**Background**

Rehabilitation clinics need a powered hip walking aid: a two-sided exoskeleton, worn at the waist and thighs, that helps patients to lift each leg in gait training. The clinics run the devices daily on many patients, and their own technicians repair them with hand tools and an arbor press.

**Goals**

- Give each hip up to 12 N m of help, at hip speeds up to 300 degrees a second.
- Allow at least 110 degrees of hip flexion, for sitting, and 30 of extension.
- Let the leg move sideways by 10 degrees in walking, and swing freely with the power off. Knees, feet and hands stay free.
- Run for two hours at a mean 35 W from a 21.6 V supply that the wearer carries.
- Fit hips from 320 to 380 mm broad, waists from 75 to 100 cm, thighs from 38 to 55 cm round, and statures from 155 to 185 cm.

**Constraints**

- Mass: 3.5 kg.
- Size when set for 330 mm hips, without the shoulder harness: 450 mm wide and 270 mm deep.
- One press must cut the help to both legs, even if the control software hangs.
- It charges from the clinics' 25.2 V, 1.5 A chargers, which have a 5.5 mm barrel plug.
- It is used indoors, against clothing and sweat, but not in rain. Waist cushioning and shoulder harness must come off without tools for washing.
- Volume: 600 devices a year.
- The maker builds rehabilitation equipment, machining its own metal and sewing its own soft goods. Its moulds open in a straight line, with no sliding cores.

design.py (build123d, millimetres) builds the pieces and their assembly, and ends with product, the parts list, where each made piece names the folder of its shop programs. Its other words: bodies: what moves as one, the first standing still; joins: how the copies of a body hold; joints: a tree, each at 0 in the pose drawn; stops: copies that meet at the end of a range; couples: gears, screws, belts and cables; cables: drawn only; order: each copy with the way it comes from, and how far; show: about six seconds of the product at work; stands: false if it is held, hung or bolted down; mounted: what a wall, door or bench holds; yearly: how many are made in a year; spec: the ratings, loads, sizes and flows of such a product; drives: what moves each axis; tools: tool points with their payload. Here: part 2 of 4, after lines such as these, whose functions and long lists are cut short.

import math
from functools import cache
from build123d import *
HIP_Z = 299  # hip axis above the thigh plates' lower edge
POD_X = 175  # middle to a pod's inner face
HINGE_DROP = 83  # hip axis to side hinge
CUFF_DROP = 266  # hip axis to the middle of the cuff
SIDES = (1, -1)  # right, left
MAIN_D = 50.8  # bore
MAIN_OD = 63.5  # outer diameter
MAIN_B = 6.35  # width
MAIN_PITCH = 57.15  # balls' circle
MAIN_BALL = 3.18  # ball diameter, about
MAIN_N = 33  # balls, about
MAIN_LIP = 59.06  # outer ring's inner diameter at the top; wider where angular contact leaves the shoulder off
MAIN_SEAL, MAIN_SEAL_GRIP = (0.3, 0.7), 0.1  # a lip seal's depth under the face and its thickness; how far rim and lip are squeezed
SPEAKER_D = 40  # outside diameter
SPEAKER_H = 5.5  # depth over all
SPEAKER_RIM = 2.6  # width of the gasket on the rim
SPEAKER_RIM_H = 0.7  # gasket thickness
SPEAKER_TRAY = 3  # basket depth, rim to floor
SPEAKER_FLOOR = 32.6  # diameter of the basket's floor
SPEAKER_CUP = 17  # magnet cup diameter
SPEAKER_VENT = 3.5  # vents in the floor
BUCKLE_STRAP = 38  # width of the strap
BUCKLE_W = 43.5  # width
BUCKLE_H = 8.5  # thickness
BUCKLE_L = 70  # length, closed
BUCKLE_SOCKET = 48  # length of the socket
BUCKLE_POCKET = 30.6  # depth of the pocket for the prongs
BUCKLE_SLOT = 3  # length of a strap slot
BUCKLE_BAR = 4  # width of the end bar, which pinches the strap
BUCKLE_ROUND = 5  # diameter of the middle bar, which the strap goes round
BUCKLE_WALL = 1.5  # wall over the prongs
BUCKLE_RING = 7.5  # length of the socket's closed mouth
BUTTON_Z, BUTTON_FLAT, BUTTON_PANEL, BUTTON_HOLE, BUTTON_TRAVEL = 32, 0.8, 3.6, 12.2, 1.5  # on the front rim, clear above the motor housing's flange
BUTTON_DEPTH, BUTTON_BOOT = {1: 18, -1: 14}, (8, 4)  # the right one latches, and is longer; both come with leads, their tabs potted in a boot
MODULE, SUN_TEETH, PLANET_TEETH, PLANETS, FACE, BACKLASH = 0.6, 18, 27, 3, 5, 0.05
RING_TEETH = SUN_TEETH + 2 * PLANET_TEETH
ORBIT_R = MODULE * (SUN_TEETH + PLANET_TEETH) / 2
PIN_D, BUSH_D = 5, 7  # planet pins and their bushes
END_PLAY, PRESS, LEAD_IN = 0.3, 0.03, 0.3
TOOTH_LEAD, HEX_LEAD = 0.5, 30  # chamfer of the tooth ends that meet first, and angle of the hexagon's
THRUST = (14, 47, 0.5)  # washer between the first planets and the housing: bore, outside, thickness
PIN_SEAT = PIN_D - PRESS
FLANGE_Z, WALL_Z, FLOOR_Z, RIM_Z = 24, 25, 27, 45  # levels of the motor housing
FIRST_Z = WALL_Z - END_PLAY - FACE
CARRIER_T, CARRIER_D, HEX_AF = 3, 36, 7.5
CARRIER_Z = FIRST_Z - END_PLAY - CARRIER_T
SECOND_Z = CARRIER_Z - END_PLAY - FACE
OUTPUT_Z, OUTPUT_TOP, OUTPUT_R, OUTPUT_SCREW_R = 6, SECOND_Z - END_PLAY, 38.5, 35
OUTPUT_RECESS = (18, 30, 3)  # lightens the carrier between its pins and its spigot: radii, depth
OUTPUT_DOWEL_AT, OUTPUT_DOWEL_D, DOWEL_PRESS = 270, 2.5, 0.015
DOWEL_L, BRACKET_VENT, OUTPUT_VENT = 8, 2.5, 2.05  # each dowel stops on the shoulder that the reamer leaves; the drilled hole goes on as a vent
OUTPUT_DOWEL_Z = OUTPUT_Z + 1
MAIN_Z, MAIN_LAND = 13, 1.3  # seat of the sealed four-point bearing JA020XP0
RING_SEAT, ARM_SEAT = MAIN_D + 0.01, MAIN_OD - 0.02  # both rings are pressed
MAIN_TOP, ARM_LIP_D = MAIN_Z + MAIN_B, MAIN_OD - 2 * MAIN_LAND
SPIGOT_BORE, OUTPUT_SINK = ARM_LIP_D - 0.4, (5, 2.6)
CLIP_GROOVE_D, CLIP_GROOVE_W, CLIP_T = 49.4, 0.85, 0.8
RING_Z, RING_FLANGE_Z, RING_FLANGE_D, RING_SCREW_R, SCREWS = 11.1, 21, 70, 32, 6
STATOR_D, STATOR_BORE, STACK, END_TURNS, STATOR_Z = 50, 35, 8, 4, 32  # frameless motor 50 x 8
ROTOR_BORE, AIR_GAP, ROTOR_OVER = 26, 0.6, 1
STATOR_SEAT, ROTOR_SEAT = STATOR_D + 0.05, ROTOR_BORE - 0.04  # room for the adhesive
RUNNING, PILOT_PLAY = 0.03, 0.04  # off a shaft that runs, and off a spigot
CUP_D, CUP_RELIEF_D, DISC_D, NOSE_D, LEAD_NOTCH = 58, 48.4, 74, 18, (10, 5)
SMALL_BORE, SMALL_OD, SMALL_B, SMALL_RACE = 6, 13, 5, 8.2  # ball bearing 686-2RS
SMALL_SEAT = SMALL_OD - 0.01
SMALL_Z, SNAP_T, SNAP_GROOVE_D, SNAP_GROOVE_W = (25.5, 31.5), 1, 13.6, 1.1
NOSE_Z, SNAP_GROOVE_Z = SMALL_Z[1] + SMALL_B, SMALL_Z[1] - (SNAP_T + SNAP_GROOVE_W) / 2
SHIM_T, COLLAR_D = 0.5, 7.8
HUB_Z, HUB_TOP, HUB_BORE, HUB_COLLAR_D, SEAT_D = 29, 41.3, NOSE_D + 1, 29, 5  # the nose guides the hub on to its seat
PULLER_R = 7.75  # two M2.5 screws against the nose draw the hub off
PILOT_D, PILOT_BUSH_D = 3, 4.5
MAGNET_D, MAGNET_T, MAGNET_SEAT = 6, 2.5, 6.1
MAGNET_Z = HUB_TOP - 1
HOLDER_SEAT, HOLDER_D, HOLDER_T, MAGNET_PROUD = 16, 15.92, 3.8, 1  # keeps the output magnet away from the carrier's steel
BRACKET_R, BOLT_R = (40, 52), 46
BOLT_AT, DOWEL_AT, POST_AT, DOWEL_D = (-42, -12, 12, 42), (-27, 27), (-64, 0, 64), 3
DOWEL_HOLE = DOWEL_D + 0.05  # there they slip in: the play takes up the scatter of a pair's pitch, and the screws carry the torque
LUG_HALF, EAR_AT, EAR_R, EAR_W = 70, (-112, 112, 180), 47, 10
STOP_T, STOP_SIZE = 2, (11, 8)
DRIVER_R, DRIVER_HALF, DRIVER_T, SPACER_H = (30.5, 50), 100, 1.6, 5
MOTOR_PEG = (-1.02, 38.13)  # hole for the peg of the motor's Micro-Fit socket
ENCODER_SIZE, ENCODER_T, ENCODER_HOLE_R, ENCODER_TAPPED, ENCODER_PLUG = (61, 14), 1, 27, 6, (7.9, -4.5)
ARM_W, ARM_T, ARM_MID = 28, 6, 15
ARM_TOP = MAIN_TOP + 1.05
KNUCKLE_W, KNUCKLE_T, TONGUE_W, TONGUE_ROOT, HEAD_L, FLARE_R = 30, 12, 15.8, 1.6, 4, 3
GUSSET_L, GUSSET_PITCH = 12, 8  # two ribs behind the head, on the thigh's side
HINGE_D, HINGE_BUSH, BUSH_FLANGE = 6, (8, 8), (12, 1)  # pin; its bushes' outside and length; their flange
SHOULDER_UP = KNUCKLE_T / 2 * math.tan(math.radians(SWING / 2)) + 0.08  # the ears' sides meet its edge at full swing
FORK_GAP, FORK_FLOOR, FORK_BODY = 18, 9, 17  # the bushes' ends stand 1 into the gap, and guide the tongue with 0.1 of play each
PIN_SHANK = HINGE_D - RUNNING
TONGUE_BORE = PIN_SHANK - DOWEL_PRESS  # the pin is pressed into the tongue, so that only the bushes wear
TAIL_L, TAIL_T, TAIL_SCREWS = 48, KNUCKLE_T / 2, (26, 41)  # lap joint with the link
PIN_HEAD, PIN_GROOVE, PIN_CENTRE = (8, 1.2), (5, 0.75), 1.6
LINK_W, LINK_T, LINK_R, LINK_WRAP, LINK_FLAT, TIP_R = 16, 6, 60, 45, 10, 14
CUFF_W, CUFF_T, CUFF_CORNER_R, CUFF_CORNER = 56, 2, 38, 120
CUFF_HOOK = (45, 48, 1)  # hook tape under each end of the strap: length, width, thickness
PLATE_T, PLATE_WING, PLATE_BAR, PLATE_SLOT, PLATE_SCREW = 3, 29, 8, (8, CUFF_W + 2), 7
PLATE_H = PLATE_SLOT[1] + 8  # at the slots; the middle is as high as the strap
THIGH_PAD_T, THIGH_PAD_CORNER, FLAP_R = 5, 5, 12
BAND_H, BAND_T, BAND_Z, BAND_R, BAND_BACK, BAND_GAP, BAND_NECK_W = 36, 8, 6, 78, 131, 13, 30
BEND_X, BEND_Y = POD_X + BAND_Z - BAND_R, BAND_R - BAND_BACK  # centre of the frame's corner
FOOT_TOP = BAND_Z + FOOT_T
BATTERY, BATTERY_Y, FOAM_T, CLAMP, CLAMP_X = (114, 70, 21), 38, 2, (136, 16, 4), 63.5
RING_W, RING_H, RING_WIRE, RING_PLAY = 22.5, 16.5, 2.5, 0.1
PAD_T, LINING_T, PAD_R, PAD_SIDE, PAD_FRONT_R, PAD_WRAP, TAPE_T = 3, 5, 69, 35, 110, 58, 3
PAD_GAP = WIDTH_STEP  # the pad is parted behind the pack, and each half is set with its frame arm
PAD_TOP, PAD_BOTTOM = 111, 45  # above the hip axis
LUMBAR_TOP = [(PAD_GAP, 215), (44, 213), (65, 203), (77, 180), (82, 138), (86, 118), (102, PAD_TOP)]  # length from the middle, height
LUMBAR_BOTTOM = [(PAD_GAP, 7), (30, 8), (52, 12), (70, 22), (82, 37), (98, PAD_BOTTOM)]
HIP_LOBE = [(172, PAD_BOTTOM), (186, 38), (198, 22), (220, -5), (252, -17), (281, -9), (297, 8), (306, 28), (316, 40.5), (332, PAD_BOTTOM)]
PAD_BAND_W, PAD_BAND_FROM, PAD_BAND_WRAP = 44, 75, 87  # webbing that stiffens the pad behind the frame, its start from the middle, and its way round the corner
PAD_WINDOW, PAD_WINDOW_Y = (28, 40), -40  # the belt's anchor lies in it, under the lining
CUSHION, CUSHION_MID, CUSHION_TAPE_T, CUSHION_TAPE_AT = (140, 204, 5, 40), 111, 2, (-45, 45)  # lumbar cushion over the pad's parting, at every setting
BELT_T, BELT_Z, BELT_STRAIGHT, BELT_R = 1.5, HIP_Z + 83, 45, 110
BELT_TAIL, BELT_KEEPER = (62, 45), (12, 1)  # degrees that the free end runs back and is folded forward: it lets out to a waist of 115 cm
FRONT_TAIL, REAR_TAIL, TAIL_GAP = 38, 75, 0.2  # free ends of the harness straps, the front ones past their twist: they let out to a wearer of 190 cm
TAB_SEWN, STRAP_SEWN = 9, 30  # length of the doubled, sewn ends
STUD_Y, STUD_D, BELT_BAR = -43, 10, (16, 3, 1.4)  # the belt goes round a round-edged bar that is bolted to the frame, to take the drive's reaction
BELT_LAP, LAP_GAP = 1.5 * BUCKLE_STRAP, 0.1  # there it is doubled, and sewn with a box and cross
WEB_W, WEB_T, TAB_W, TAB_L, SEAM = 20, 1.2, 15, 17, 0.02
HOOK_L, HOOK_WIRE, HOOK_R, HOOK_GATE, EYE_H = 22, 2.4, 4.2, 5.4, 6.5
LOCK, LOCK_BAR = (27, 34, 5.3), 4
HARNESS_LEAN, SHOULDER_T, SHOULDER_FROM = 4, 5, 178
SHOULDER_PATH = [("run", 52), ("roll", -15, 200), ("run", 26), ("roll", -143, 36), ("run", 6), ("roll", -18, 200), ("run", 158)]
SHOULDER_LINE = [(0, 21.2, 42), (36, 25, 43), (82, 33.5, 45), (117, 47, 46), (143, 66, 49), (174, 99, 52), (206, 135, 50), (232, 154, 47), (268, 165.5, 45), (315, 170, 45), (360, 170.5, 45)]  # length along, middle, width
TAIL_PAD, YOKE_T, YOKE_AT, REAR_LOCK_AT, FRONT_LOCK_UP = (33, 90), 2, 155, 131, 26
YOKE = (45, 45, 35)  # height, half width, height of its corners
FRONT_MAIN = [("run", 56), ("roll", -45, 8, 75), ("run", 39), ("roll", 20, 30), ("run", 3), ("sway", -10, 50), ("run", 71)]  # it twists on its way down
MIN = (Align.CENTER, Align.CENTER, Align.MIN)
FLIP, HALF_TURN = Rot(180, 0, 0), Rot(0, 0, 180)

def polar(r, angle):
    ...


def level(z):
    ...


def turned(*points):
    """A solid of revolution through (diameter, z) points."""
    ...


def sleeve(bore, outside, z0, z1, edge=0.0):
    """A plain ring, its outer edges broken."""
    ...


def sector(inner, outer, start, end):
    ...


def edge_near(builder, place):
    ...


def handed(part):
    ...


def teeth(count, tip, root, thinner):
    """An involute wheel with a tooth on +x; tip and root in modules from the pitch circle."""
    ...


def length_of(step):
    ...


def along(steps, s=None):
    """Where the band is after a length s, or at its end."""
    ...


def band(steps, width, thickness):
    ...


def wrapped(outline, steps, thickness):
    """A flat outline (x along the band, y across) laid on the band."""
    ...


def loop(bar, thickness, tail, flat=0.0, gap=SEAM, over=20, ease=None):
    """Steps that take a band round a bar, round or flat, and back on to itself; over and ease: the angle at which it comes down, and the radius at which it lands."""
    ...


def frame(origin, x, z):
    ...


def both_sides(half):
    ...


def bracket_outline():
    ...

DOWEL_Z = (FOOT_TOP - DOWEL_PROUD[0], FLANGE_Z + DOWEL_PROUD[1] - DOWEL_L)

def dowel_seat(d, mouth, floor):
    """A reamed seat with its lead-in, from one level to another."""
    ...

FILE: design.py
@cache
def make_hip_bracket():
    with BuildPart() as bracket:
        extrude(Pos(0, 0, FOOT_TOP) * bracket_outline(), FLANGE_Z - FOOT_TOP, dir=(0, 0, 1))
        for angles, d in ((BOLT_AT, 4), (DOWEL_AT, BRACKET_VENT), (POST_AT, 3)):  # M4, vents, M3
            with Locations(*[(*polar(BOLT_R, a), FLANGE_Z) for a in angles]):
                Hole(d / 2)
        for mouth, floor in ((FOOT_TOP, DOWEL_Z[0] + DOWEL_L), (FLANGE_Z, DOWEL_Z[1])):
            add([Pos(polar(BOLT_R, a)) * dowel_seat(DOWEL_D - DOWEL_PRESS, mouth, floor) for a in DOWEL_AT], mode=Mode.SUBTRACT)
    return bracket.part


@cache
def make_stop_pad():
    with BuildPart() as pad:
        with BuildSketch():
            RectangleRounded(*STOP_SIZE, 1)
        extrude(amount=STOP_T)
    return pad.part


RING_SCREWS = [polar(RING_SCREW_R, 360 * (k + 0.5) / SCREWS) for k in range(SCREWS)]
OUTPUT_SCREWS = [polar(OUTPUT_SCREW_R, 360 * k / SCREWS) for k in range(SCREWS)]
ORBITS = [360 * k / PLANETS for k in range(PLANETS)]
THRUST_SEAT, THRUST_Z = THRUST[1] + 0.4, WALL_Z + THRUST[2]
RING_TIPS, PLANET_TIPS = MODULE * (RING_TEETH - 2), MODULE * (PLANET_TEETH + 2)


@cache
def housing_outline():
    with BuildSketch() as outline:
        Circle(DISC_D / 2)
        add(sector(CUP_D / 2, BRACKET_R[1], -LUG_HALF, LUG_HALF))
        for angle in EAR_AT:
            with Locations(polar(EAR_R / 2, angle)):
                SlotCenterToCenter(EAR_R, EAR_W, rotation=angle)
        fillet([v for v in outline.vertices() if abs(Vector(v).length - DISC_D / 2) < 0.01], 6)
        fillet([v for v in outline.vertices() if abs(Vector(v).length - BRACKET_R[1]) < 0.01 and v.X > 0], 2)
    return outline.sketch


@cache
def make_motor_housing():
    with BuildPart() as housing:
        extrude(Pos(0, 0, FLANGE_Z) * housing_outline(), FLOOR_Z - FLANGE_Z, dir=(0, 0, 1))
        add(turned((CUP_RELIEF_D, FLOOR_Z), (CUP_D, FLOOR_Z), (CUP_D, RIM_Z), (STATOR_SEAT + 0.8, RIM_Z), (STATOR_SEAT, RIM_Z - 0.4), (STATOR_SEAT, STATOR_Z), (CUP_RELIEF_D, STATOR_Z)))
        add(sleeve(0, NOSE_D, FLOOR_Z, NOSE_Z))
        add(sleeve(0, RING_FLANGE_D, FLANGE_Z, WALL_Z), mode=Mode.SUBTRACT)  # pilot of the ring gear
        add(sleeve(0, THRUST_SEAT, WALL_Z, THRUST_Z), mode=Mode.SUBTRACT)
        add(turned((0, THRUST_Z), (SMALL_OD + 0.6, THRUST_Z), (SMALL_SEAT, THRUST_Z + 0.3), (SMALL_SEAT, NOSE_Z - 0.3), (SMALL_OD + 0.6, NOSE_Z), (0, NOSE_Z)), mode=Mode.SUBTRACT)
        add(sleeve(0, SNAP_GROOVE_D, SNAP_GROOVE_Z, SNAP_GROOVE_Z + SNAP_GROOVE_W), mode=Mode.SUBTRACT)
        with Locations((-CUP_D / 2, 0, RIM_Z)):
            Box(12, LEAD_NOTCH[0], 2 * LEAD_NOTCH[1], mode=Mode.SUBTRACT)  # way out for the motor leads
        for spots, d in (([polar(BOLT_R, a) for a in BOLT_AT], 4.5), ([polar(BOLT_R, a) for a in DOWEL_AT], DOWEL_HOLE), ([polar(BOLT_R, a) for a in POST_AT], 3.4),
                         ([polar(EAR_R, a) for a in EAR_AT], 3.4), (RING_SCREWS, 2.9)):
            with Locations(*[(x, y, FLANGE_Z) for x, y in spots]):
                Cylinder(d / 2, FLOOR_Z - FLANGE_Z, align=MIN, mode=Mode.SUBTRACT)
        with Locations(*[(0, s * ENCODER_HOLE_R, RIM_Z) for s in SIDES]):
            Hole(2 / 2, ENCODER_TAPPED)  # M2
    return housing.part


@cache
def make_thrust_washer():
    """The ring gear's face holds it in the housing."""
    with BuildPart() as washer:
        Cylinder(THRUST[1] / 2, THRUST[2], align=MIN)
        Hole(THRUST[0] / 2)
    return washer.part


@cache
def ring_teeth():
    return teeth(RING_TEETH, 1.25, 1, -BACKLASH)


@cache
def make_ring_gear():
    shoulder, groove, pilot = MAIN_D + 2 * MAIN_LAND, MAIN_Z - CLIP_GROOVE_W, RING_FLANGE_D - PILOT_PLAY
    with BuildPart() as ring:
        add(turned((0, RING_Z), (MAIN_D - 0.6, RING_Z), (RING_SEAT, RING_Z + 0.3), (RING_SEAT, groove), (CLIP_GROOVE_D, groove), (CLIP_GROOVE_D, MAIN_Z), (RING_SEAT, MAIN_Z),
                   (RING_SEAT, MAIN_TOP), (shoulder, MAIN_TOP), (shoulder, RING_FLANGE_Z), (pilot, RING_FLANGE_Z), (pilot, WALL_Z - 0.3), (pilot - 0.6, WALL_Z), (0, WALL_Z)))
        extrude(ring_teeth(), WALL_Z, dir=(0, 0, 1), mode=Mode.SUBTRACT)
        add(turned((0, RING_Z), (RING_TIPS + 2 * TOOTH_LEAD, RING_Z), (0, RING_Z + TOOTH_LEAD + RING_TIPS / 2)), mode=Mode.SUBTRACT)
        with Locations(*[(x, y, WALL_Z) for x, y in RING_SCREWS]):
            Hole(2.5 / 2)  # M2.5
    return ring.part


@cache
def make_planet():
    with BuildPart() as planet:
        extrude(teeth(PLANET_TEETH, 1, 1.25, BACKLASH), FACE, dir=(0, 0, 1))
        add(turned((PLANET_TIPS - 2 * TOOTH_LEAD, FACE), (PLANET_TIPS + 2, FACE - TOOTH_LEAD - 1), (PLANET_TIPS + 2, FACE)), mode=Mode.SUBTRACT)
        add(turned((0, 0), (BUSH_D, 0), (BUSH_D, FACE - 0.3), (BUSH_D + 0.6, FACE), (0, FACE)), mode=Mode.SUBTRACT)
    return planet.part


SUN_Z, SUN_TOP, SECOND_SUN_Z, SHAFT_STEP, SHAFT_END = FIRST_Z - 0.1, WALL_Z - 0.1, SECOND_Z - 0.1, NOSE_Z + 0.3, MAGNET_Z - 0.2


@cache
def make_rotor_shaft():
    pilot, seat = PILOT_D - RUNNING, SEAT_D + PRESS
    with BuildPart() as shaft:
        add(turned((0, CARRIER_Z), (pilot - 0.6, CARRIER_Z), (pilot, CARRIER_Z + 0.3), (pilot, SUN_Z), (COLLAR_D, SUN_Z), (COLLAR_D, SMALL_Z[0]), (SMALL_BORE, SMALL_Z[0]),
                   (SMALL_BORE, NOSE_Z), (seat, SHAFT_STEP), (seat, SHAFT_END - 0.3), (seat - 0.6, SHAFT_END), (0, SHAFT_END)))
        extrude(Pos(0, 0, SUN_Z) * teeth(SUN_TEETH, 1, 1.25, BACKLASH), SUN_TOP - SUN_Z, dir=(0, 0, 1))
    return shaft.part


HUB_SHOULDER, HUB_WEB = STATOR_Z - ROTOR_OVER, NOSE_Z + SHIM_T
HUB_OUTSIDE = [(ROTOR_SEAT - 0.8, HUB_TOP), (ROTOR_SEAT, HUB_TOP - 0.4), (ROTOR_SEAT, HUB_SHOULDER), (HUB_COLLAR_D, HUB_SHOULDER), (HUB_COLLAR_D, HUB_Z)]

HUB_INSIDE = [(HUB_BORE + 1, HUB_Z), (HUB_BORE, HUB_Z + 0.5), (HUB_BORE, HUB_WEB)]
PULLERS = [(s * PULLER_R, 0) for s in SIDES]


@cache
def make_rotor_hub():
    with BuildPart() as hub:
        add(turned(*HUB_OUTSIDE, *HUB_INSIDE, (SEAT_D + 2 * LEAD_IN, HUB_WEB), (SEAT_D, HUB_WEB + LEAD_IN), (SEAT_D, MAGNET_Z), (MAGNET_SEAT, MAGNET_Z), (MAGNET_SEAT, HUB_TOP)))
        with Locations(*[(x, y, HUB_TOP) for x, y in PULLERS]):
            Hole(2.5 / 2)  # M2.5
    return hub.part


HEX_BOSS, HEX_END = HEX_AF + 1.5, HEX_AF - 2 * LEAD_IN
HEX_CHAMFER = [(HEX_END, CARRIER_Z + CARRIER_T), (HEX_BOSS, CARRIER_Z + CARRIER_T - (HEX_BOSS - HEX_END) / 2 * math.tan(math.radians(HEX_LEAD)))]


@cache
def make_second_sun():
    with BuildPart() as sun:
        extrude(Pos(0, 0, SECOND_SUN_Z) * teeth(SUN_TEETH, 1, 1.25, BACKLASH), CARRIER_Z - SECOND_SUN_Z, dir=(0, 0, 1))
        with BuildSketch(level(CARRIER_Z)):
            RegularPolygon((HEX_AF + PRESS) / 2, 6, major_radius=False)
        extrude(amount=CARRIER_T)
        add(turned(*HEX_CHAMFER, (HEX_BOSS, CARRIER_Z + CARRIER_T)), mode=Mode.SUBTRACT)
        with Locations((0, 0, CARRIER_Z + CARRIER_T)):
            CounterSinkHole(PILOT_BUSH_D / 2, PILOT_BUSH_D / 2 + LEAD_IN, counter_sink_angle=90)
    return sun.part


@cache
def make_first_carrier():
    with BuildPart() as carrier:
        add(sleeve(0, CARRIER_D, CARRIER_Z, CARRIER_Z + CARRIER_T, 0.3))
        with BuildSketch(level(CARRIER_Z)):
            RegularPolygon(HEX_AF / 2, 6, major_radius=False)
        extrude(amount=CARRIER_T, mode=Mode.SUBTRACT)
        add(turned((0, CARRIER_Z), (HEX_AF + 2 * LEAD_IN, CARRIER_Z), (0, CARRIER_Z + HEX_AF / 2 + LEAD_IN)), mode=Mode.SUBTRACT)
        with Locations((0, 0, CARRIER_Z + CARRIER_T)):  # the pins are pressed down to the anvil
            with PolarLocations(ORBIT_R, PLANETS):
                CounterSinkHole(PIN_SEAT / 2, PIN_SEAT / 2 + LEAD_IN, counter_sink_angle=90)
    return carrier.part


@cache
def make_output_carrier():
    spigot, inside = ARM_SEAT - PILOT_PLAY, SPIGOT_BORE
    with BuildPart() as carrier:
        add(turned((0, OUTPUT_Z), (2 * OUTPUT_R, OUTPUT_Z), (2 * OUTPUT_R, OUTPUT_TOP), (spigot, OUTPUT_TOP), (spigot, MAIN_Z - 0.3), (spigot - 0.6, MAIN_Z), (inside, MAIN_Z), (inside, OUTPUT_TOP), (0, OUTPUT_TOP)))
        add(sleeve(2 * OUTPUT_RECESS[0], 2 * OUTPUT_RECESS[1], OUTPUT_Z, OUTPUT_Z + OUTPUT_RECESS[2]), mode=Mode.SUBTRACT)
        with Locations(frame((0, 0, OUTPUT_Z), (1, 0, 0), (0, 0, -1))):
            with Locations(*OUTPUT_SCREWS):
                CounterBoreHole(2.9 / 2, OUTPUT_SINK[0] / 2, OUTPUT_SINK[1])
            Hole(HOLDER_SEAT / 2, HOLDER_T)
            with PolarLocations(ORBIT_R, PLANETS):  # the pins are pressed until the ram meets this face
                CounterSinkHole(PIN_SEAT / 2, PIN_SEAT / 2 + LEAD_IN, counter_sink_angle=90)
        with Locations((0, 0, MAIN_Z)):
            with Locations(polar(OUTPUT_SCREW_R, OUTPUT_DOWEL_AT)):
                Hole(OUTPUT_DOWEL_D / 2)
    return carrier.part


@cache
def make_magnet_holder():
    floor = MAGNET_T - MAGNET_PROUD
    with BuildPart() as holder:
        add(turned((0, floor), (MAGNET_SEAT, floor), (MAGNET_SEAT, 0), (HOLDER_D, 0), (HOLDER_D, HOLDER_T - 0.3), (HOLDER_D - 0.6, HOLDER_T), (0, HOLDER_T)))
    return holder.part


SHOULDER_Y = SHOULDER_UP - HINGE_DROP
HEAD_Y = SHOULDER_Y + HEAD_L


@cache
def arm_outline():
    with BuildSketch() as outline:
        Circle(OUTPUT_R)
        Rectangle(ARM_W, -SHOULDER_Y, align=(Align.CENTER, Align.MAX))
        Polygon((-ARM_W / 2, SHOULDER_Y + 3 * HEAD_L), (-KNUCKLE_W / 2, HEAD_Y), (-KNUCKLE_W / 2, SHOULDER_Y), (KNUCKLE_W / 2, SHOULDER_Y),
                (KNUCKLE_W / 2, HEAD_Y), (ARM_W / 2, SHOULDER_Y + 3 * HEAD_L), align=None)
        Rectangle(TONGUE_W, HINGE_DROP + KNUCKLE_T / 2, align=(Align.CENTER, Align.MAX))
        fillet([v for v in outline.vertices() if abs(Vector(v).length - OUTPUT_R) < 0.01], 4)
        fillet([v for v in outline.vertices() if abs(v.Y - SHOULDER_Y) < 0.01 and abs(v.X) < TONGUE_W / 2 + 0.01], TONGUE_ROOT)
    return outline.sketch


def gussets():
    """A ramp from the head down to the blade, of which three round grooves leave two ribs."""
    face, r = ARM_MID - ARM_T / 2, FLARE_R - 0.03
    with BuildPart() as ribs:
        with BuildSketch(Plane.YZ):
            Polygon((HEAD_Y, ARM_MID), (HEAD_Y, ARM_MID - KNUCKLE_T / 2), (HEAD_Y + GUSSET_L, face), (HEAD_Y + GUSSET_L, ARM_MID), align=None)
        extrude(amount=GUSSET_PITCH, both=True)
        with BuildSketch(level(face - FLARE_R), mode=Mode.PRIVATE) as half:
            with Locations((0, HEAD_Y + FLARE_R + GUSSET_L / 2)):
                SlotCenterToCenter(GUSSET_L, 2 * r, rotation=90)
            split(bisect_by=Plane.YZ)
        groove = revolve(half.sketch, Axis((0, 0, face - FLARE_R), (0, 1, 0)), mode=Mode.PRIVATE)
        with GridLocations(GUSSET_PITCH, 0, 3, 1):
            add(groove, mode=Mode.SUBTRACT)
    return ribs.part


@cache
def make_output_arm():
    with BuildPart() as arm:
        with BuildSketch(Plane.YZ) as side:  # blade, flared head and tongue
            with Locations((0, ARM_MID)):
                Rectangle(HINGE_DROP, ARM_T, align=(Align.MAX, Align.CENTER))
            with Locations((-HINGE_DROP, ARM_MID)):
                Rectangle(SHOULDER_UP + HEAD_L, KNUCKLE_T, align=(Align.MIN, Align.CENTER))
                Circle(KNUCKLE_T / 2)
            fillet([v for v in side.vertices() if abs(v.X - HEAD_Y) < 0.01 and abs(v.Y - ARM_MID) < ARM_T / 2 + 0.01], FLARE_R - 0.01)
        extrude(amount=KNUCKLE_W, both=True)
        extrude(arm_outline(), ARM_MID + KNUCKLE_T, dir=(0, 0, 1), mode=Mode.INTERSECT)
        add(gussets())
        with Locations(*[Pos(s * TONGUE_W / 2, -HINGE_DROP, ARM_MID) * Rot(0, 90 * s, 0) for s in SIDES]):
            CounterSinkHole(TONGUE_BORE / 2, TONGUE_BORE / 2 + LEAD_IN, TONGUE_W, 90)
        add(sleeve(0, 2 * OUTPUT_R, OUTPUT_TOP, ARM_TOP))
        add(turned((0, OUTPUT_TOP), (MAIN_OD + 0.6, OUTPUT_TOP), (ARM_SEAT, OUTPUT_TOP + 0.3), (ARM_SEAT, MAIN_TOP), (ARM_LIP_D, MAIN_TOP), (ARM_LIP_D, ARM_TOP), (0, ARM_TOP)), mode=Mode.SUBTRACT)
        with Locations((0, 0, ARM_TOP)):
            with Locations(*OUTPUT_SCREWS):
                Hole(2.5 / 2)  # M2.5
            with Locations(polar(OUTPUT_SCREW_R, OUTPUT_DOWEL_AT)):
                Hole(OUTPUT_VENT / 2)
        add(Pos(polar(OUTPUT_SCREW_R, OUTPUT_DOWEL_AT)) * dowel_seat(OUTPUT_DOWEL_D - DOWEL_PRESS, OUTPUT_TOP, OUTPUT_DOWEL_Z + DOWEL_L), mode=Mode.SUBTRACT)
    return arm.part


@cache
def make_driver_board():
    with BuildPart() as board:
        with BuildSketch() as outline:
            add(sector(*DRIVER_R, -DRIVER_HALF, DRIVER_HALF))
            fillet(outline.vertices(), 2)
            with Locations(*[polar(BOLT_R, a) for a in POST_AT]):
                Circle(3.2 / 2, mode=Mode.SUBTRACT)
            with Locations(MOTOR_PEG):
                Circle(3 / 2, mode=Mode.SUBTRACT)
        extrude(amount=DRIVER_T, dir=(0, 0, 1))
    return board.part


@cache
def make_encoder_board():
    with BuildPart() as board:
        with BuildSketch():
            RectangleRounded(*ENCODER_SIZE, 2)
            with Locations(*[(s * ENCODER_HOLE_R, 0) for s in SIDES]):
                Circle(2.2 / 2, mode=Mode.SUBTRACT)
        extrude(amount=ENCODER_T)
    return board.part


# ================================================================ leg
@cache
def fork_outline():
    half, top = KNUCKLE_W / 2, KNUCKLE_T / 2
    with BuildSketch() as outline:
        Polygon(*both_sides([(0, -TAIL_L), (LINK_W / 2, -TAIL_L), (LINK_W / 2, -FORK_BODY), (half, -FORK_FLOOR - 0.5), (half, top), (FORK_GAP / 2, top), (FORK_GAP / 2, -FORK_FLOOR)]), align=None)
        for y, r in ((FORK_FLOOR, 3.5), (FORK_FLOOR + 0.5, 5), (FORK_BODY, 6), (TAIL_L, 6)):
            fillet([v for v in outline.vertices() if abs(v.Y + y) < 0.001 and abs(v.X) > 1], r)
    return outline.sketch


@cache
def make_hinge_fork():
    """The hinge pin lies on x; z points away from the thigh."""
    top = KNUCKLE_T / 2
    with BuildPart() as fork:
        with BuildSketch(Plane.YZ):
            Polygon((0, -top), (0, top), (-TAIL_L, top), (-TAIL_L, 0), (-FORK_BODY, 0), (-FORK_BODY, -top), align=None)
            Circle(top)
        extrude(amount=KNUCKLE_W, both=True)
        extrude(fork_outline(), KNUCKLE_T, both=True, mode=Mode.INTERSECT)
        with Locations(*[Pos(s * KNUCKLE_W / 2) * Rot(0, 90 * s, 0) for s in SIDES]):
            CounterSinkHole(HINGE_BUSH[0] / 2, HINGE_BUSH[0] / 2 + LEAD_IN, KNUCKLE_W / 2, 90)
        with Locations(*[(0, -y, TAIL_T) for y in TAIL_SCREWS]):
            CounterSinkHole(4.5 / 2, 9 / 2, counter_sink_angle=90)
    return fork.part


PIN_L = KNUCKLE_W + 2 * BUSH_FLANGE[1] + 0.5
PIN_END = PIN_L + PIN_GROOVE[1] + 1.3


@cache
def make_hinge_pin():
    d, (head, high), (groove, wide) = PIN_SHANK, PIN_HEAD, PIN_GROOVE
    with BuildPart() as pin:
        add(turned((0, -high), (head - 0.8, -high), (head, 0.4 - high), (head, 0), (d, 0), (d, PIN_L), (groove, PIN_L), (groove, PIN_L + wide), (d, PIN_L + wide), (d, PIN_END - 0.4), (d - 0.8, PIN_END), (2 * PIN_CENTRE * math.tan(math.radians(30)), PIN_END), (0, PIN_END - PIN_CENTRE)))
    return pin.part


# The link's flat: x forward from its back edge, y up from the hinge.
LINK_MID_R = LINK_R + LINK_T / 2
LINK_PATH = [("run", LINK_W / 2 + LINK_FLAT), ("roll", -LINK_WRAP - 15, LINK_MID_R)]
TIP = (LINK_W / 2 + LINK_FLAT + math.radians(LINK_WRAP) * LINK_MID_R, HINGE_DROP - CUFF_DROP)
TIP_SCREWS = [along(LINK_PATH, TIP[0]) * Pos(0, TIP[1] + s * PLATE_SCREW, -LINK_T / 2) for s in SIDES]


@cache
def link_outline():
    neck = [(TIP[0] + x, TIP[1] + y) for x, y in (polar(TIP_R, 115), polar(TIP_R, 262))]
    with BuildSketch() as outline:
        with BuildLine():
            Polyline((0, -TAIL_L), (0, -FORK_BODY), (LINK_W, -FORK_BODY), (LINK_W, -TAIL_L))
            front = TangentArc((LINK_W, -TAIL_L), (LINK_W + 13, -140), tangent=(0, -1))
            sweep = TangentArc(front @ 1, (TIP[0] - 19, TIP[1] + 14), tangent=front % 1)
            blend = TangentArc(sweep @ 1, neck[0], tangent=sweep % 1)
            ThreePointArc(blend @ 1, (TIP[0] + TIP_R, TIP[1]), neck[1])
            back = TangentArc((0, -TAIL_L), (13, -150), tangent=(0, -1))
            heel = TangentArc(back @ 1, (TIP[0] - 25, TIP[1] - 6), tangent=back % 1)
            TangentArc(heel @ 1, neck[1], tangent=heel % 1)
        make_face()
    return outline.sketch


@cache
def make_thigh_link_right():
    with BuildPart() as link:
        add(wrapped(link_outline(), LINK_PATH, LINK_T))
        with Locations(*[(LINK_W / 2, -y, 0) for y in TAIL_SCREWS], *TIP_SCREWS):
            Cylinder(4 / 2, 3 * LINK_T, mode=Mode.SUBTRACT)  # M4
    return link.part


def make_thigh_link_left():
    return handed(make_thigh_link_right())

def cuff_arc(r, wing):
    """Steps of a band that follows the thigh plate at radius r, and where it starts; the plate's outer face touches z = 0, about y."""
    steps = [("run", wing), ("roll", -2 * LINK_WRAP, r), ("run", wing)]
    return steps, Pos(0, 0, r - LINK_R) * along(steps, sum(map(length_of, steps)) / 2).inverse()


PLATE_PATH, PLATE_START = cuff_arc(LINK_R - PLATE_T / 2, PLATE_WING)
PLATE_END = (PLATE_START * along(PLATE_PATH))


@cache
def make_thigh_plate():
    slot, end = (PLATE_END * Pos(-PLATE_BAR - PLATE_SLOT[0] / 2)).position.X, PLATE_END.position.X + 0.5
    quarter = [(slot - 26, CUFF_W / 2), (slot - 9, PLATE_H / 2), (end, PLATE_H / 2)]
    half = quarter + [(x, -y) for x, y in quarter[::-1]]
    with BuildPart() as plate:
        add(PLATE_START * band(PLATE_PATH, PLATE_H + 1, PLATE_T))
        with BuildSketch(level(-2 * LINK_R)) as outline:
            Polygon(*half, *[(-x, -y) for x, y in half], align=None)
            fillet([v for v in outline.vertices() if abs(v.X) < slot], 20)
            fillet([v for v in outline.vertices() if abs(v.X) > slot], 5)
            with Locations(*[(s * slot, 0) for s in SIDES]):
                RectangleRounded(PLATE_SLOT[0] * math.cos(math.radians(LINK_WRAP)), PLATE_SLOT[1], 1, mode=Mode.SUBTRACT)
        extrude(amount=3 * LINK_R, mode=Mode.INTERSECT)
        with Locations(*[frame((0, s * PLATE_SCREW, -PLATE_T), (1, 0, 0), (0, 0, -1)) for s in SIDES]):
            CounterSinkHole(4.5 / 2, 9 / 2, counter_sink_angle=90)
            Cylinder(9 / 2, 1, align=MIN, mode=Mode.SUBTRACT)
    return plate.part


THIGH_PAD_PATH, THIGH_PAD_START = cuff_arc(LINK_R - PLATE_T - THIGH_PAD_T / 2, 6)


@cache
def make_thigh_pad():
    with BuildPart() as pad:
        add(band(THIGH_PAD_PATH, CUFF_W, THIGH_PAD_T))
        fillet([edge_near(pad, end * Pos(0, s * CUFF_W / 2)) for end in (Location(), along(THIGH_PAD_PATH)) for s in SIDES], THIGH_PAD_CORNER)
    return pad.part


def cuff_path():
    """Behind the thigh, through both slots of the plate and back on itself, until its ends meet at the rear: thighs of 34 to 61 cm. Gives the strap's steps and start, and those of its hook tapes."""
    bar, lead, link, over = PLATE_BAR + 1, 22, ("run", CUFF_T + 0.5), CUFF_T + CUFF_HOOK[2]
    *turn, slope, ease, _ = loop(PLATE_T + 0.8, CUFF_T, 0, bar, CUFF_HOOK[2])
    start = PLATE_END * Pos(-PLATE_BAR - 0.2, 0, -turn[0][2])
    back = 180 - LINK_WRAP - CUFF_CORNER
    back_r = (start * along([("run", lead), ("roll", -CUFF_CORNER, CUFF_CORNER_R), link])).position.X / math.sin(math.radians(back))
    oval = [("run", lead), ("roll", -CUFF_CORNER, CUFF_CORNER_R), link, ("roll", -2 * back, back_r), link, ("roll", -CUFF_CORNER, CUFF_CORNER_R), ("run", lead)]
    rest = ("run", lead + along([*turn, slope, ease]).position.X)
    under, round_at = (CUFF_T + CUFF_HOOK[2]) / 2, lambda length, r: ("roll", math.degrees(length / r), r)
    outer = [*turn, slope, ease, rest, ("roll", CUFF_CORNER, CUFF_CORNER_R + over)]
    inner = [*outer, link, ("roll", 2 * back, back_r + over)]
    steps, first = inner[::-1] + oval + outer, start * along(inner[::-1]).inverse()
    hooks = [[round_at(CUFF_HOOK[0], r + under)] for r in (back_r, CUFF_CORNER_R)]
    places = [end * Pos(0, 0, under) for end in (first, first * along(steps) * HALF_TURN)]
    return steps, first, hooks, places


CUFF_PATH, CUFF_START, CUFF_HOOK_PATHS, CUFF_HOOK_STARTS = cuff_path()


@cache
def make_thigh_strap():
    """Loop pile on both faces."""
    with BuildPart() as strap:
        add(band(CUFF_PATH, CUFF_W, CUFF_T))
        fillet([edge_near(strap, end * Pos(0, s * CUFF_W / 2)) for end in (Location(), along(CUFF_PATH)) for s in SIDES], FLAP_R)
    return strap.part


@cache
def make_cuff_hook(end):
    with BuildPart() as tape:
        add(band(CUFF_HOOK_PATHS[end], *CUFF_HOOK[1:]))
    return tape.part


# ================================================================ pad, belt and harness
def waist_path(depth):
    """The right half, from its parting round the waist, so far inside the pad's outer face."""
    return [("run", BEND_X - PAD_GAP), ("roll", -90, PAD_R - depth), ("run", PAD_SIDE), ("roll", -PAD_WRAP, PAD_FRONT_R - depth)]


PAD_MID, LINING_MID = PAD_T / 2, PAD_T + LINING_T / 2
WINDOW_AT = (sum(map(length_of, waist_path(PAD_MID)[:2])) + PAD_WINDOW_Y - BEND_Y, BELT_Z - HIP_Z - PAD_TOP)  # in the flat


@cache
def waist_outline(depth):
    long, outer = (sum(map(length_of, waist_path(inside))) for inside in (depth, PAD_MID))
    top, bottom, lobe = ([((x - PAD_GAP) * long / outer, y) for x, y in curve] for curve in (LUMBAR_TOP, LUMBAR_BOTTOM, HIP_LOBE))
    with BuildSketch() as outline:
        with BuildLine():
            for curve in (top, bottom, lobe):
                Spline(*curve, tangents=[(1, 0), (1, 0)], tangent_scalars=[1, 1])
            Line(top[0], bottom[0])
            Line(bottom[-1], lobe[0])
            FilletPolyline(top[-1], (long, PAD_TOP), (long, PAD_BOTTOM), lobe[-1], radius=15)
        make_face()
    return Pos(0, -PAD_TOP) * outline.sketch


@cache
def make_waist_pad_right():
    with BuildPart() as pad:
        add(wrapped(waist_outline(PAD_MID), waist_path(PAD_MID), PAD_T))
        with BuildSketch(Plane(along(waist_path(PAD_MID), WINDOW_AT[0]) * Pos(0, WINDOW_AT[1]))):
            RectangleRounded(*PAD_WINDOW, 2)
        extrude(amount=PAD_T, both=True, mode=Mode.SUBTRACT)
    return pad.part


def make_waist_pad_left():
    return handed(make_waist_pad_right())


@cache
def make_waist_lining_right():
    with BuildPart() as lining:
        add(wrapped(waist_outline(LINING_MID), waist_path(LINING_MID), LINING_T))
    return lining.part


def make_waist_lining_left():
    return handed(make_waist_lining_right())


@cache
def make_lumbar_cushion():
    wide, high, thick, corner = CUSHION
    with BuildPart() as cushion:
        with BuildSketch():
            RectangleRounded(wide, high, corner)
        extrude(amount=thick)
    return cushion.part


def other_way(steps):
    return [(kind, -size, *more) if kind == "roll" else (kind, size) for kind, size, *more in steps]


BUCKLE_BACK = BUCKLE_BAR + BUCKLE_SLOT + BUCKLE_ROUND / 2  # from either end to its round bar
BELT_X = BEND_X + PAD_R + 1.5 * BELT_T  # its sewn lap lies on the pad
BELT_FRONT, BELT_LAYER = BELT_X - BELT_R - BUCKLE_L / 2 + BUCKLE_BACK, BELT_T + TAIL_GAP
BELT_LOOP = loop(BUCKLE_ROUND, BELT_T, 0, gap=TAIL_GAP, over=70, ease=2.3)[:-1]  # round the buckle's middle bar and out under its end bar, which pinches it
BELT_FOLD = other_way(loop(BELT_T * 2, BELT_T, 0, gap=TAIL_GAP)[:-1])
BELT_STRAIGHTS = [("run", BELT_FRONT + along(BELT_LOOP).position.X), ("run", BELT_T - along(BELT_FOLD).position.X), ("run", BELT_T)]
BAR_FLAT = BELT_BAR[0] - BELT_BAR[1]
BAR_LOOP = other_way(loop(BELT_BAR[1], BELT_T, 0, BAR_FLAT, LAP_GAP)[:-1])  # round the anchor bar, on the wearer's side
BELT_FROM = STUD_Y - BAR_FLAT / 2
BELT_SIDE = BEND_Y + BELT_STRAIGHT - BELT_FROM
LAP_RUN, LAP_R = BELT_SIDE + along(BAR_LOOP).position.X, BELT_R - BELT_T - LAP_GAP
BELT_END = [("roll", math.degrees((BELT_LAP - LAP_RUN) / LAP_R), LAP_R), ("run", LAP_RUN), *BAR_LOOP[::-1]]
BELT_PATH = [*BELT_END, ("run", BELT_SIDE), ("roll", -90, BELT_R), ("run", BELT_FRONT), *BELT_LOOP, BELT_STRAIGHTS[0],
             ("roll", BELT_TAIL[0], BELT_R + BELT_LAYER), BELT_STRAIGHTS[1], *BELT_FOLD, BELT_STRAIGHTS[2], ("roll", -BELT_TAIL[1], BELT_R + 2 * BELT_LAYER)]
PAD_BAND_PATH = [("run", BEND_X - PAD_BAND_FROM), ("roll", -PAD_BAND_WRAP, PAD_R + BELT_T / 2)]
# Stud and screw pass the two plies with room all round: the belt pulls on the bar, and on no hole.
BELT_EYES, BELT_EYE_D = [sum(map(length_of, BELT_END[:-1])) - BAR_FLAT / 2, sum(map(length_of, BELT_END)) + BAR_FLAT / 2], STUD_D + 1
STUD_L = POD_X + BAND_Z - (BELT_X - BAR_LOOP[0][2] + BELT_BAR[1] / 2)


@cache
def make_belt():
    with BuildPart() as belt:
        add(band(BELT_PATH, BUCKLE_STRAP, BELT_T))
        with Locations(*[along(BELT_PATH, eye) for eye in BELT_EYES]):
            Cylinder(BELT_EYE_D / 2, 2 * BELT_T, mode=Mode.SUBTRACT)
    return belt.part


@cache
def make_belt_bar():
    """It stands on y; z points to the wearer."""
    with BuildPart() as bar:
        with BuildSketch(Plane.XZ):
            RectangleRounded(*BELT_BAR)
        extrude(amount=BUCKLE_STRAP / 2, both=True)
        with Locations((0, 0, BELT_BAR[1] / 2)):
            CounterSinkHole(4.5 / 2, 9 / 2, counter_sink_angle=90)
    return bar.part


@cache
def make_belt_keeper():
    """An elastic loop round the belt's three layers; it lies on the belt's bend, which is the z axis."""
    wide, thick = BELT_KEEPER
    inside = (2 * BELT_LAYER + BELT_T, BUCKLE_STRAP)
    with BuildPart() as keeper:
        with BuildSketch(Plane.XZ):
            with Locations((BELT_R + BELT_LAYER, 0)):
                RectangleRounded(inside[0] + 2 * thick, inside[1] + 2 * thick + 1, thick + 0.5)
                RectangleRounded(inside[0], inside[1] + 1, 0.5, mode=Mode.SUBTRACT)
        revolve(axis=Axis.Z, revolution_arc=math.degrees(wide / BELT_R))
    return keeper.part


@cache
def make_pad_band():
    with BuildPart() as webbing:
        add(band(PAD_BAND_PATH, PAD_BAND_W, BELT_T))
    return webbing.part


@cache
def make_belt_stud():
    """It passes through the belt's outer ply, so that the screw clamps the bar against metal."""
    with BuildPart() as stud:
        Cylinder(STUD_D / 2, STUD_L, align=MIN)
        Hole(4.5 / 2)
    return stud.part


WEB_LOOP = loop(RING_WIRE, WEB_T, STRAP_SEWN)
LOOP_R = WEB_LOOP[0][2]
TAB_PATH = [("run", TAB_L), *loop(RING_WIRE, WEB_T, TAB_SEWN)]
REAR_PATH = [*WEB_LOOP[::-1], ("run", REAR_LOCK_AT - LOCK_BAR), *loop(RING_WIRE, WEB_T, REAR_TAIL)]
LOCK_LOOP = loop(RING_WIRE, WEB_T, 0, gap=TAIL_GAP)[:-1]
(_, FRONT_DROP), (_, TWIST, TWIST_R, TWIST_SKEW) = FRONT_MAIN[:2]
FRONT_FREE = [("run", FRONT_TAIL), ("roll", -TWIST, TWIST_R + WEB_T + TAIL_GAP, -TWIST_SKEW), ("run", FRONT_DROP + along(LOCK_LOOP).position.X), *LOCK_LOOP[::-1]]  # it follows the twist
FRONT_PATH = [*FRONT_FREE, *FRONT_MAIN, *WEB_LOOP]


@cache
def make_tab():
    with BuildPart() as tab:
        add(band(TAB_PATH, TAB_W, WEB_T))
    return tab.part


@cache
def make_rear_strap():
    with BuildPart() as strap:
        add(band(REAR_PATH, WEB_W, WEB_T))
    return strap.part


@cache
def make_front_strap_right():
    with BuildPart() as strap:
        add(band(FRONT_PATH, WEB_W, WEB_T))
    return strap.part


def make_front_strap_left():
    return handed(make_front_strap_right())


SHOULDER_L = sum(map(length_of, SHOULDER_PATH))


@cache
def shoulder_outline():
    _, middle, wide = SHOULDER_LINE[-1]
    with BuildSketch() as outline:
        with BuildLine():
            edges = [Spline(*[(s, -v + way * w / 2) for s, v, w in SHOULDER_LINE], tangents=[(1, 0), (1, 0)]) for way in SIDES]
            Line(edges[0] @ 0, edges[1] @ 0)
            FilletPolyline(edges[0] @ 1, (SHOULDER_L, -middle + wide / 2), (SHOULDER_L, -middle - wide / 2), edges[1] @ 1, radius=12)
        make_face()
    return outline.sketch


@cache
def make_shoulder_pad_right():
    with BuildPart() as pad:
        add(wrapped(shoulder_outline(), SHOULDER_PATH, SHOULDER_T))
    return pad.part


def make_shoulder_pad_left():
    return handed(make_shoulder_pad_right())


@cache
def make_tail_pad():
    with BuildPart() as pad:
        with BuildSketch() as outline:
            Rectangle(*TAIL_PAD[::-1], align=(Align.MAX, Align.CENTER))
            fillet(outline.vertices().group_by(Axis.X)[0], 15)
        extrude(amount=SHOULDER_T)
    return pad.part


@cache
def make_yoke():
    tall, half, shoulder = YOKE
    with BuildPart() as yoke:
        with BuildSketch() as outline:
            with BuildLine():
                Polyline((shoulder - 10, half), (shoulder, half), (tall, 0), (shoulder, -half), (shoulder - 10, -half))
                ThreePointArc((shoulder - 10, -half), (0, 0), (shoulder - 10, half))
            make_face()
            for row, r in zip(outline.vertices().group_by(Axis.X)[::-1], (30, 4, 8)):
                fillet(row, r)
        extrude(amount=YOKE_T)
    return yoke.part


# ================================================================ bought parts
@cache
def screw(kind, d, length):
    """ISO 4762, 7380, 10642, 7045 and pan-head tapping screws."""
    head, high = {"cap": (1.8 * d, d), "button": (1.9 * d, 0.55 * d), "sunk": (2.24 * d, 0), "pan": (2 * d if d < 2.5 else 5.5, 0.8 * d)}[kind]
    shank = [(0, -length), (0.77 * d, -length), (d, 0.12 * d - length)]
    top = {"cap": [(d, 0), (head, 0), (head, 0.9 * high), (0.9 * head, high)], "sunk": [(d, (d - head) / 2), (head, 0)]}.get(kind, [(d, 0), (head, 0), (head, 0.25 * high), (0.85 * head, 0.65 * high), (0.5 * head, high)])
    with BuildPart() as bolt:
        add(turned(*shank, *top, (0, high)))
        with BuildSketch(level(high)):
            if kind == "pan":
                Rectangle(0.9 * d, 0.2 * d)
                Rectangle(0.2 * d, 0.9 * d)
            else:
                RegularPolygon(0.4 * d if kind == "cap" else 0.32 * d, 6, major_radius=False)
        extrude(amount=-0.4 * d, mode=Mode.SUBTRACT)
    return bolt.part


@cache
def dowel(d, length):
    return sleeve(0, d, 0, length, 0.1 * d)


@cache
def snap_ring(bore, outside, thickness, gap):
    with BuildPart() as ring:
        add(sleeve(bore, outside, 0, thickness))
        Box(outside, gap, 3 * thickness, align=(Align.MIN, Align.CENTER, Align.CENTER), mode=Mode.SUBTRACT)
    return ring.part


def main_helper(bore, outer, lip):  # a ring with the balls' groove; lip is the diameter next to the balls at the top
    with BuildPart() as ring:
        with BuildSketch(Plane.XZ):
            with Locations(((bore + outer) / 4, MAIN_B / 2)):
                Rectangle((outer - bore) / 2, MAIN_B)
            chamfer(vertices(), MAIN_B * 0.04)
            with Locations((MAIN_PITCH / 2, MAIN_B / 2)):
                Circle(MAIN_BALL * 0.52, mode=Mode.SUBTRACT)
                Rectangle(lip - MAIN_PITCH, MAIN_B / 2, align=(Align.CENTER, Align.MIN), mode=Mode.SUBTRACT)
        revolve(axis=Axis.Z)
    return ring.part


def make_main_outer_ring():
    return main_helper(MAIN_PITCH + MAIN_BALL * 0.6, MAIN_OD, MAIN_LIP)


def make_main_inner_ring():
    return main_helper(MAIN_D, MAIN_PITCH - MAIN_BALL * 0.6, MAIN_PITCH + MAIN_BALL * 0.6)


@cache
def make_main_seal():
    wide = MAIN_BALL * 0.6 + 2 * MAIN_SEAL_GRIP
    return sleeve(MAIN_PITCH - wide, MAIN_PITCH + wide, 0, MAIN_SEAL[1])


def make_main_balls():
    with BuildPart() as balls:
        with BuildSketch(Plane.XZ):  # the cage, open towards the bottom
            with Locations((MAIN_PITCH / 2, MAIN_B / 2 + MAIN_BALL * 0.2)):
                Rectangle(MAIN_BALL * 0.35, MAIN_BALL * 0.8)
        revolve(axis=Axis.Z)
        with Locations((0, 0, MAIN_B / 2)):
            with PolarLocations(MAIN_PITCH / 2, MAIN_N):
                Sphere(MAIN_BALL / 2)
    return balls.part


@cache
def make_stator():
    with BuildPart() as stack:
        add(sleeve(STATOR_BORE, STATOR_D, 0, STACK))
        with PolarLocations(STATOR_BORE / 2, 18):
            Box(2.4, 1.2, STACK, align=MIN, mode=Mode.SUBTRACT)  # slot mouths
    return stack.part


@cache
def make_windings():
    inner, outer = STATOR_BORE + 2.6, STATOR_D - 3.2
    with BuildPart() as coils:
        for z in (-END_TURNS, STACK):
            add(sleeve(inner, outer, z, z + END_TURNS, 1))
        with Locations((0, 0, -END_TURNS), (0, 0, STACK + END_TURNS)):
            with PolarLocations((inner + outer) / 4, 18):
                Box(8, 0.8, 1.5 * END_TURNS, mode=Mode.SUBTRACT)  # between the coils
    return coils.part


@cache
def make_rotor():
    outer = STATOR_BORE - 2 * AIR_GAP
    with BuildPart() as rotor:
        add(sleeve(ROTOR_BORE, outer, -ROTOR_OVER, STACK + ROTOR_OVER))
        with Locations((0, 0, STACK / 2)):
            with PolarLocations(outer / 2, 20):
                Box(4, 0.5, 2 * STACK, mode=Mode.SUBTRACT)  # between the magnets
    return rotor.part


@cache
def make_hinge_bush():
    (outside, length), (flange, thick) = HINGE_BUSH, BUSH_FLANGE
    end = thick - length
    return turned((HINGE_D, end), (outside - 0.6, end), (outside, end + 0.5), (outside, 0), (flange, 0), (flange, thick), (HINGE_D, thick))


@cache
def make_e_clip():
    with BuildPart() as clip:
        with BuildSketch():
            Circle(11 / 2)
            Circle(PIN_GROOVE[0] / 2, mode=Mode.SUBTRACT)
            Polygon((0, 2.05), (1.5, 2.05), (6, 3.6), (6, -3.6), (1.5, -2.05), (0, -2.05), align=None, mode=Mode.SUBTRACT)
        extrude(amount=0.7)
    return clip.part


@cache
def make_button_body(depth):
    return turned((0, -depth), (10, -depth), (10, -10), (12, -10), (12, 0), (14, 0), (14, 0.7), (12.4, 1.5), (9.2, 1.5), (9.2, -1 - BUTTON_TRAVEL), (0, -1 - BUTTON_TRAVEL))


@cache
def make_button_boot():
    """The tabs of switch and lamp are potted in it, with their leads."""
    d, long = BUTTON_BOOT
    return turned((0, -long), (d - 1.6, -long), (d, 0.8 - long), (d, 0), (0, 0))


def nut(flats, bore, high):
    with BuildPart() as hexagon:
        with BuildSketch():
            RegularPolygon(flats / 2, 6, major_radius=False, rotation=30)
            Circle(bore / 2, mode=Mode.SUBTRACT)
        extrude(amount=high)
    return hexagon.part


@cache
def make_socket():
    return turned((0, -13), (6.5, -13), (6.5, -8), (8, -8), (8, 0), (10, 0), (10, 2), (5.7, 2), (5.7, -7), (2, -7), (2, 0.5), (0, 0.5))


def make_speaker_basket():
    a, b, g = SPEAKER_D / 2 - SPEAKER_RIM - 0.8, SPEAKER_FLOOR / 2, -SPEAKER_RIM_H
    with BuildPart() as basket:
        with BuildSketch(Plane.XZ):  # 0.5 mm sheet, pressed to a tray with a flat rim
            with BuildLine():
                Polyline((0, -SPEAKER_TRAY), (b, -SPEAKER_TRAY), (a, g), (SPEAKER_D / 2, g), (SPEAKER_D / 2, g - 0.5), (a + 0.5, g - 0.5), (b + 0.4, -SPEAKER_TRAY - 0.5), (0, -SPEAKER_TRAY - 0.5), close=True)
            make_face()
        revolve(axis=Axis.Z)
        with PolarLocations((SPEAKER_CUP + SPEAKER_FLOOR) / 4, 6):
            Cylinder(SPEAKER_VENT / 2, 100, mode=Mode.SUBTRACT)
        with Locations((0, 0, -SPEAKER_H)):
            Cylinder(SPEAKER_CUP / 2, SPEAKER_H - SPEAKER_TRAY, align=(Align.CENTER, Align.CENTER, Align.MIN))  # the magnet in its cup
        fillet(basket.edges().group_by(Axis.Z)[0], 0.5)
    return basket.part


def make_speaker_cone():
    a, g, c = SPEAKER_D / 2 - SPEAKER_RIM, -SPEAKER_RIM_H, SPEAKER_CUP * 0.36
    roll, low = 0.07 * SPEAKER_D, -SPEAKER_TRAY + 0.6
    with BuildPart() as cone:
        with BuildSketch(Plane.XZ):  # rim, roll, cone and dome: one curve drawn twice, 0.25 mm apart
            with BuildLine():
                for up in (0, 0.25):
                    Line((a - 0.02, g + up), (a - 0.8, g + up))
                    ThreePointArc((a - 0.8, g + up), (a - 0.8 - roll / 2, g + up + 0.1 * roll), (a - 0.8 - roll, g + up))
                    Line((a - 0.8 - roll, g + up), (c, low + up))
                    ThreePointArc((c, low + up), (c / 2, low + up + 0.19 * c), (0, low + up + 0.25 * c))
                Line((a - 0.02, g), (a - 0.02, g + 0.25))
                Line((0, low + 0.25 * c), (0, low + 0.25 * c + 0.25))
            make_face()
        revolve(axis=Axis.Z)
    return cone.part


def make_speaker_gasket():
    with BuildPart() as gasket:
        Cylinder(SPEAKER_D / 2, SPEAKER_RIM_H, align=(Align.CENTER, Align.CENTER, Align.MAX))
        Cylinder(SPEAKER_D / 2 - SPEAKER_RIM, SPEAKER_RIM_H, align=(Align.CENTER, Align.CENTER, Align.MAX), mode=Mode.SUBTRACT)
    return gasket.part


def make_speaker_terminals():
    wide = (SPEAKER_FLOOR - SPEAKER_CUP) / 2 - 0.6
    with BuildPart() as terminals:
        with Locations((0, -(SPEAKER_FLOOR + SPEAKER_CUP) / 4, -SPEAKER_TRAY - 0.5)):
            Box(SPEAKER_CUP * 0.38, wide, 0.6, align=(Align.CENTER, Align.CENTER, Align.MAX))
        with Locations((-SPEAKER_CUP * 0.1, -(SPEAKER_FLOOR + SPEAKER_CUP) / 4, -SPEAKER_TRAY - 1.1), (SPEAKER_CUP * 0.1, -(SPEAKER_FLOOR + SPEAKER_CUP) / 4, -SPEAKER_TRAY - 1.1)):
            Cylinder(min(wide, SPEAKER_CUP * 0.2) * 0.4, 0.2, align=(Align.CENTER, Align.CENTER, Align.MAX))  # solder
    return terminals.part


@cache
def slab(length, width, high, corner):
    with BuildPart() as block:
        with BuildSketch():
            RectangleRounded(length, width, corner)
        extrude(amount=high)
    return block.part


@cache
def make_battery():
    with BuildPart() as pack:
        Box(*BATTERY, align=MIN)
        fillet(pack.edges().filter_by(Axis.Y), 8)
    return pack.part


def wire_form(path, d):
    with BuildPart() as form:
        with BuildSketch(Plane(path @ 0, z_dir=path % 0)):
            Circle(d / 2)
        sweep(path=path)
    return form.part


@cache
def make_anchor_ring():
    """Welded D-ring; its bar lies on y."""
    half, spring = RING_W / 2, RING_H - RING_W / 2
    with BuildLine() as middle:
        FilletPolyline((spring, half), (0, half), (0, -half), (spring, -half), radius=2.5)
        ThreePointArc((spring, -half), (RING_H, 0), (spring, half))
    return wire_form(middle.wire(), RING_WIRE)


@cache
def make_hook_eye():
    """The strap's bar lies on y; the hook swivels on x."""
    half = WEB_W / 2 + 2.2
    with BuildSketch() as middle:
        with Locations((EYE_H / 2, 0)):
            RectangleRounded(EYE_H, 2 * half, 2)
    with BuildPart() as eye:
        add(wire_form(middle.sketch.wire(), RING_WIRE - 0.1))
        add(Rot(0, 90, 0) * sleeve(0, 5, EYE_H - 1.6, EYE_H + 2, 0.4))
    return eye.part


HOOK_NECK = EYE_H + 2
HOOK_MOUTH = Pos(HOOK_NECK + 5.9, -HOOK_R)


def pear(wire):
    with BuildSketch() as middle:
        with Locations((HOOK_L - HOOK_R, 0)):
            Circle(HOOK_R)
        with Locations((HOOK_NECK + 3.6, 0)):
            Circle(2)
        Polygon((HOOK_L - HOOK_R - 1.6, 3.88), (HOOK_NECK + 2.83, 1.85), (HOOK_NECK + 2.83, -1.85), (HOOK_L - HOOK_R - 1.6, -3.88), align=None)
    with BuildPart() as form:
        with BuildSketch():
            add(offset(middle.sketch, wire / 2, mode=Mode.PRIVATE))
            add(offset(middle.sketch, -wire / 2, mode=Mode.PRIVATE), mode=Mode.SUBTRACT)
        extrude(amount=0.42 * wire, both=True)
    return form.part


@cache
def make_hook():
    with BuildPart() as hook:
        add(pear(HOOK_WIRE))
        chamfer(hook.edges().group_by(Axis.Z)[0] + hook.edges().group_by(Axis.Z)[-1], 0.6)
        with Locations(HOOK_MOUTH):
            Box(HOOK_GATE, 2 * HOOK_R, HOOK_WIRE, mode=Mode.SUBTRACT)
        add(Rot(0, 90, 0) * sleeve(0, 4, HOOK_NECK, HOOK_NECK + 2.2, 0.3))
    return hook.part


@cache
def make_hook_gate():
    with BuildPart() as gate:
        add(pear(HOOK_WIRE / 2))
        with Locations(HOOK_MOUTH):
            Box(HOOK_GATE, 2 * HOOK_R, HOOK_WIRE, mode=Mode.INTERSECT)
    return gate.part


@cache
def make_ladder_lock():
    wide, long, high = LOCK
    with BuildPart() as lock:
        with BuildSketch():
            RectangleRounded(long, wide, 6)
            RectangleRounded(long - 7, WEB_W + 1, 1.5, mode=Mode.SUBTRACT)
        extrude(amount=high)
        fillet(lock.edges().group_by(Axis.Z)[-1], 0.8)
        Box(long + 2, WEB_W + 1, 2 * WEB_T + 0.4, align=MIN, mode=Mode.SUBTRACT)
        with Locations(*[(s * LOCK_BAR, 0, LOOP_R + WEB_T / 2) for s in SIDES]):
            Cylinder(RING_WIRE / 2, wide - 3, rotation=(90, 0, 0))
    return lock.part


def strap_way():
    """What an adjuster leaves open, round its middle bar and under its end bar; x runs from the middle bar toward the strap."""
    wide = BUCKLE_STRAP + 1
    with BuildPart() as way_through:
        Box(BUCKLE_ROUND + 2 * BUCKLE_SLOT, wide, 3 * BUCKLE_H)
        Box(2 * BUCKLE_BACK, wide, BELT_T + BELT_LAYER + 0.05, align=(Align.MIN, Align.CENTER, Align.MIN))
        with Locations((0, 0, BELT_T / 2 + BELT_LOOP[0][2])):
            Cylinder(BUCKLE_ROUND / 2, wide + 2, rotation=(90, 0, 0), mode=Mode.SUBTRACT)
    return way_through.part


def make_buckle_socket():
    deep = BUCKLE_POCKET
    with BuildPart() as socket:
        with BuildSketch():
            with Locations((-BUCKLE_SOCKET / 2, 0)):
                RectangleRounded(BUCKLE_SOCKET, BUCKLE_W, 0.1 * BUCKLE_W)
            for side in (-1, 1):  # bays where fingers reach the prongs
                with Locations((-BUCKLE_RING - 0.45 * (deep - BUCKLE_RING), side * BUCKLE_W * 0.62)):
                    Ellipse(0.42 * (deep - BUCKLE_RING), 0.27 * BUCKLE_W, mode=Mode.SUBTRACT)
        extrude(amount=BUCKLE_H)
        with BuildSketch(Plane.XZ):  # side view: thinner towards the strap
            Polygon((0, 0), (0, BUCKLE_H), (-deep * 0.7, BUCKLE_H), (-BUCKLE_SOCKET, 0.72 * BUCKLE_H), (-BUCKLE_SOCKET, 0.28 * BUCKLE_H), (-deep * 0.7, 0), align=None)
        extrude(amount=BUCKLE_W, both=True, mode=Mode.INTERSECT)
        fillet(socket.faces().sort_by(Axis.Z)[-1].edges() + socket.faces().sort_by(Axis.Z)[0].edges(), 0.06 * BUCKLE_H)
        with Locations((-deep / 2, 0, BUCKLE_H / 2)):
            Box(deep, 0.84 * BUCKLE_W, BUCKLE_H - 2 * BUCKLE_WALL, mode=Mode.SUBTRACT)
        with Locations((-BUCKLE_RING - 0.43 * (deep - BUCKLE_RING), 0, BUCKLE_H / 2)):  # the windows at the sides
            Box(0.86 * (deep - BUCKLE_RING), BUCKLE_W + 1, BUCKLE_H - 2 * BUCKLE_WALL, mode=Mode.SUBTRACT)
        add(Pos(BUCKLE_BACK - BUCKLE_SOCKET) * Rot(0, 0, 180) * strap_way(), mode=Mode.SUBTRACT)
    return socket.part
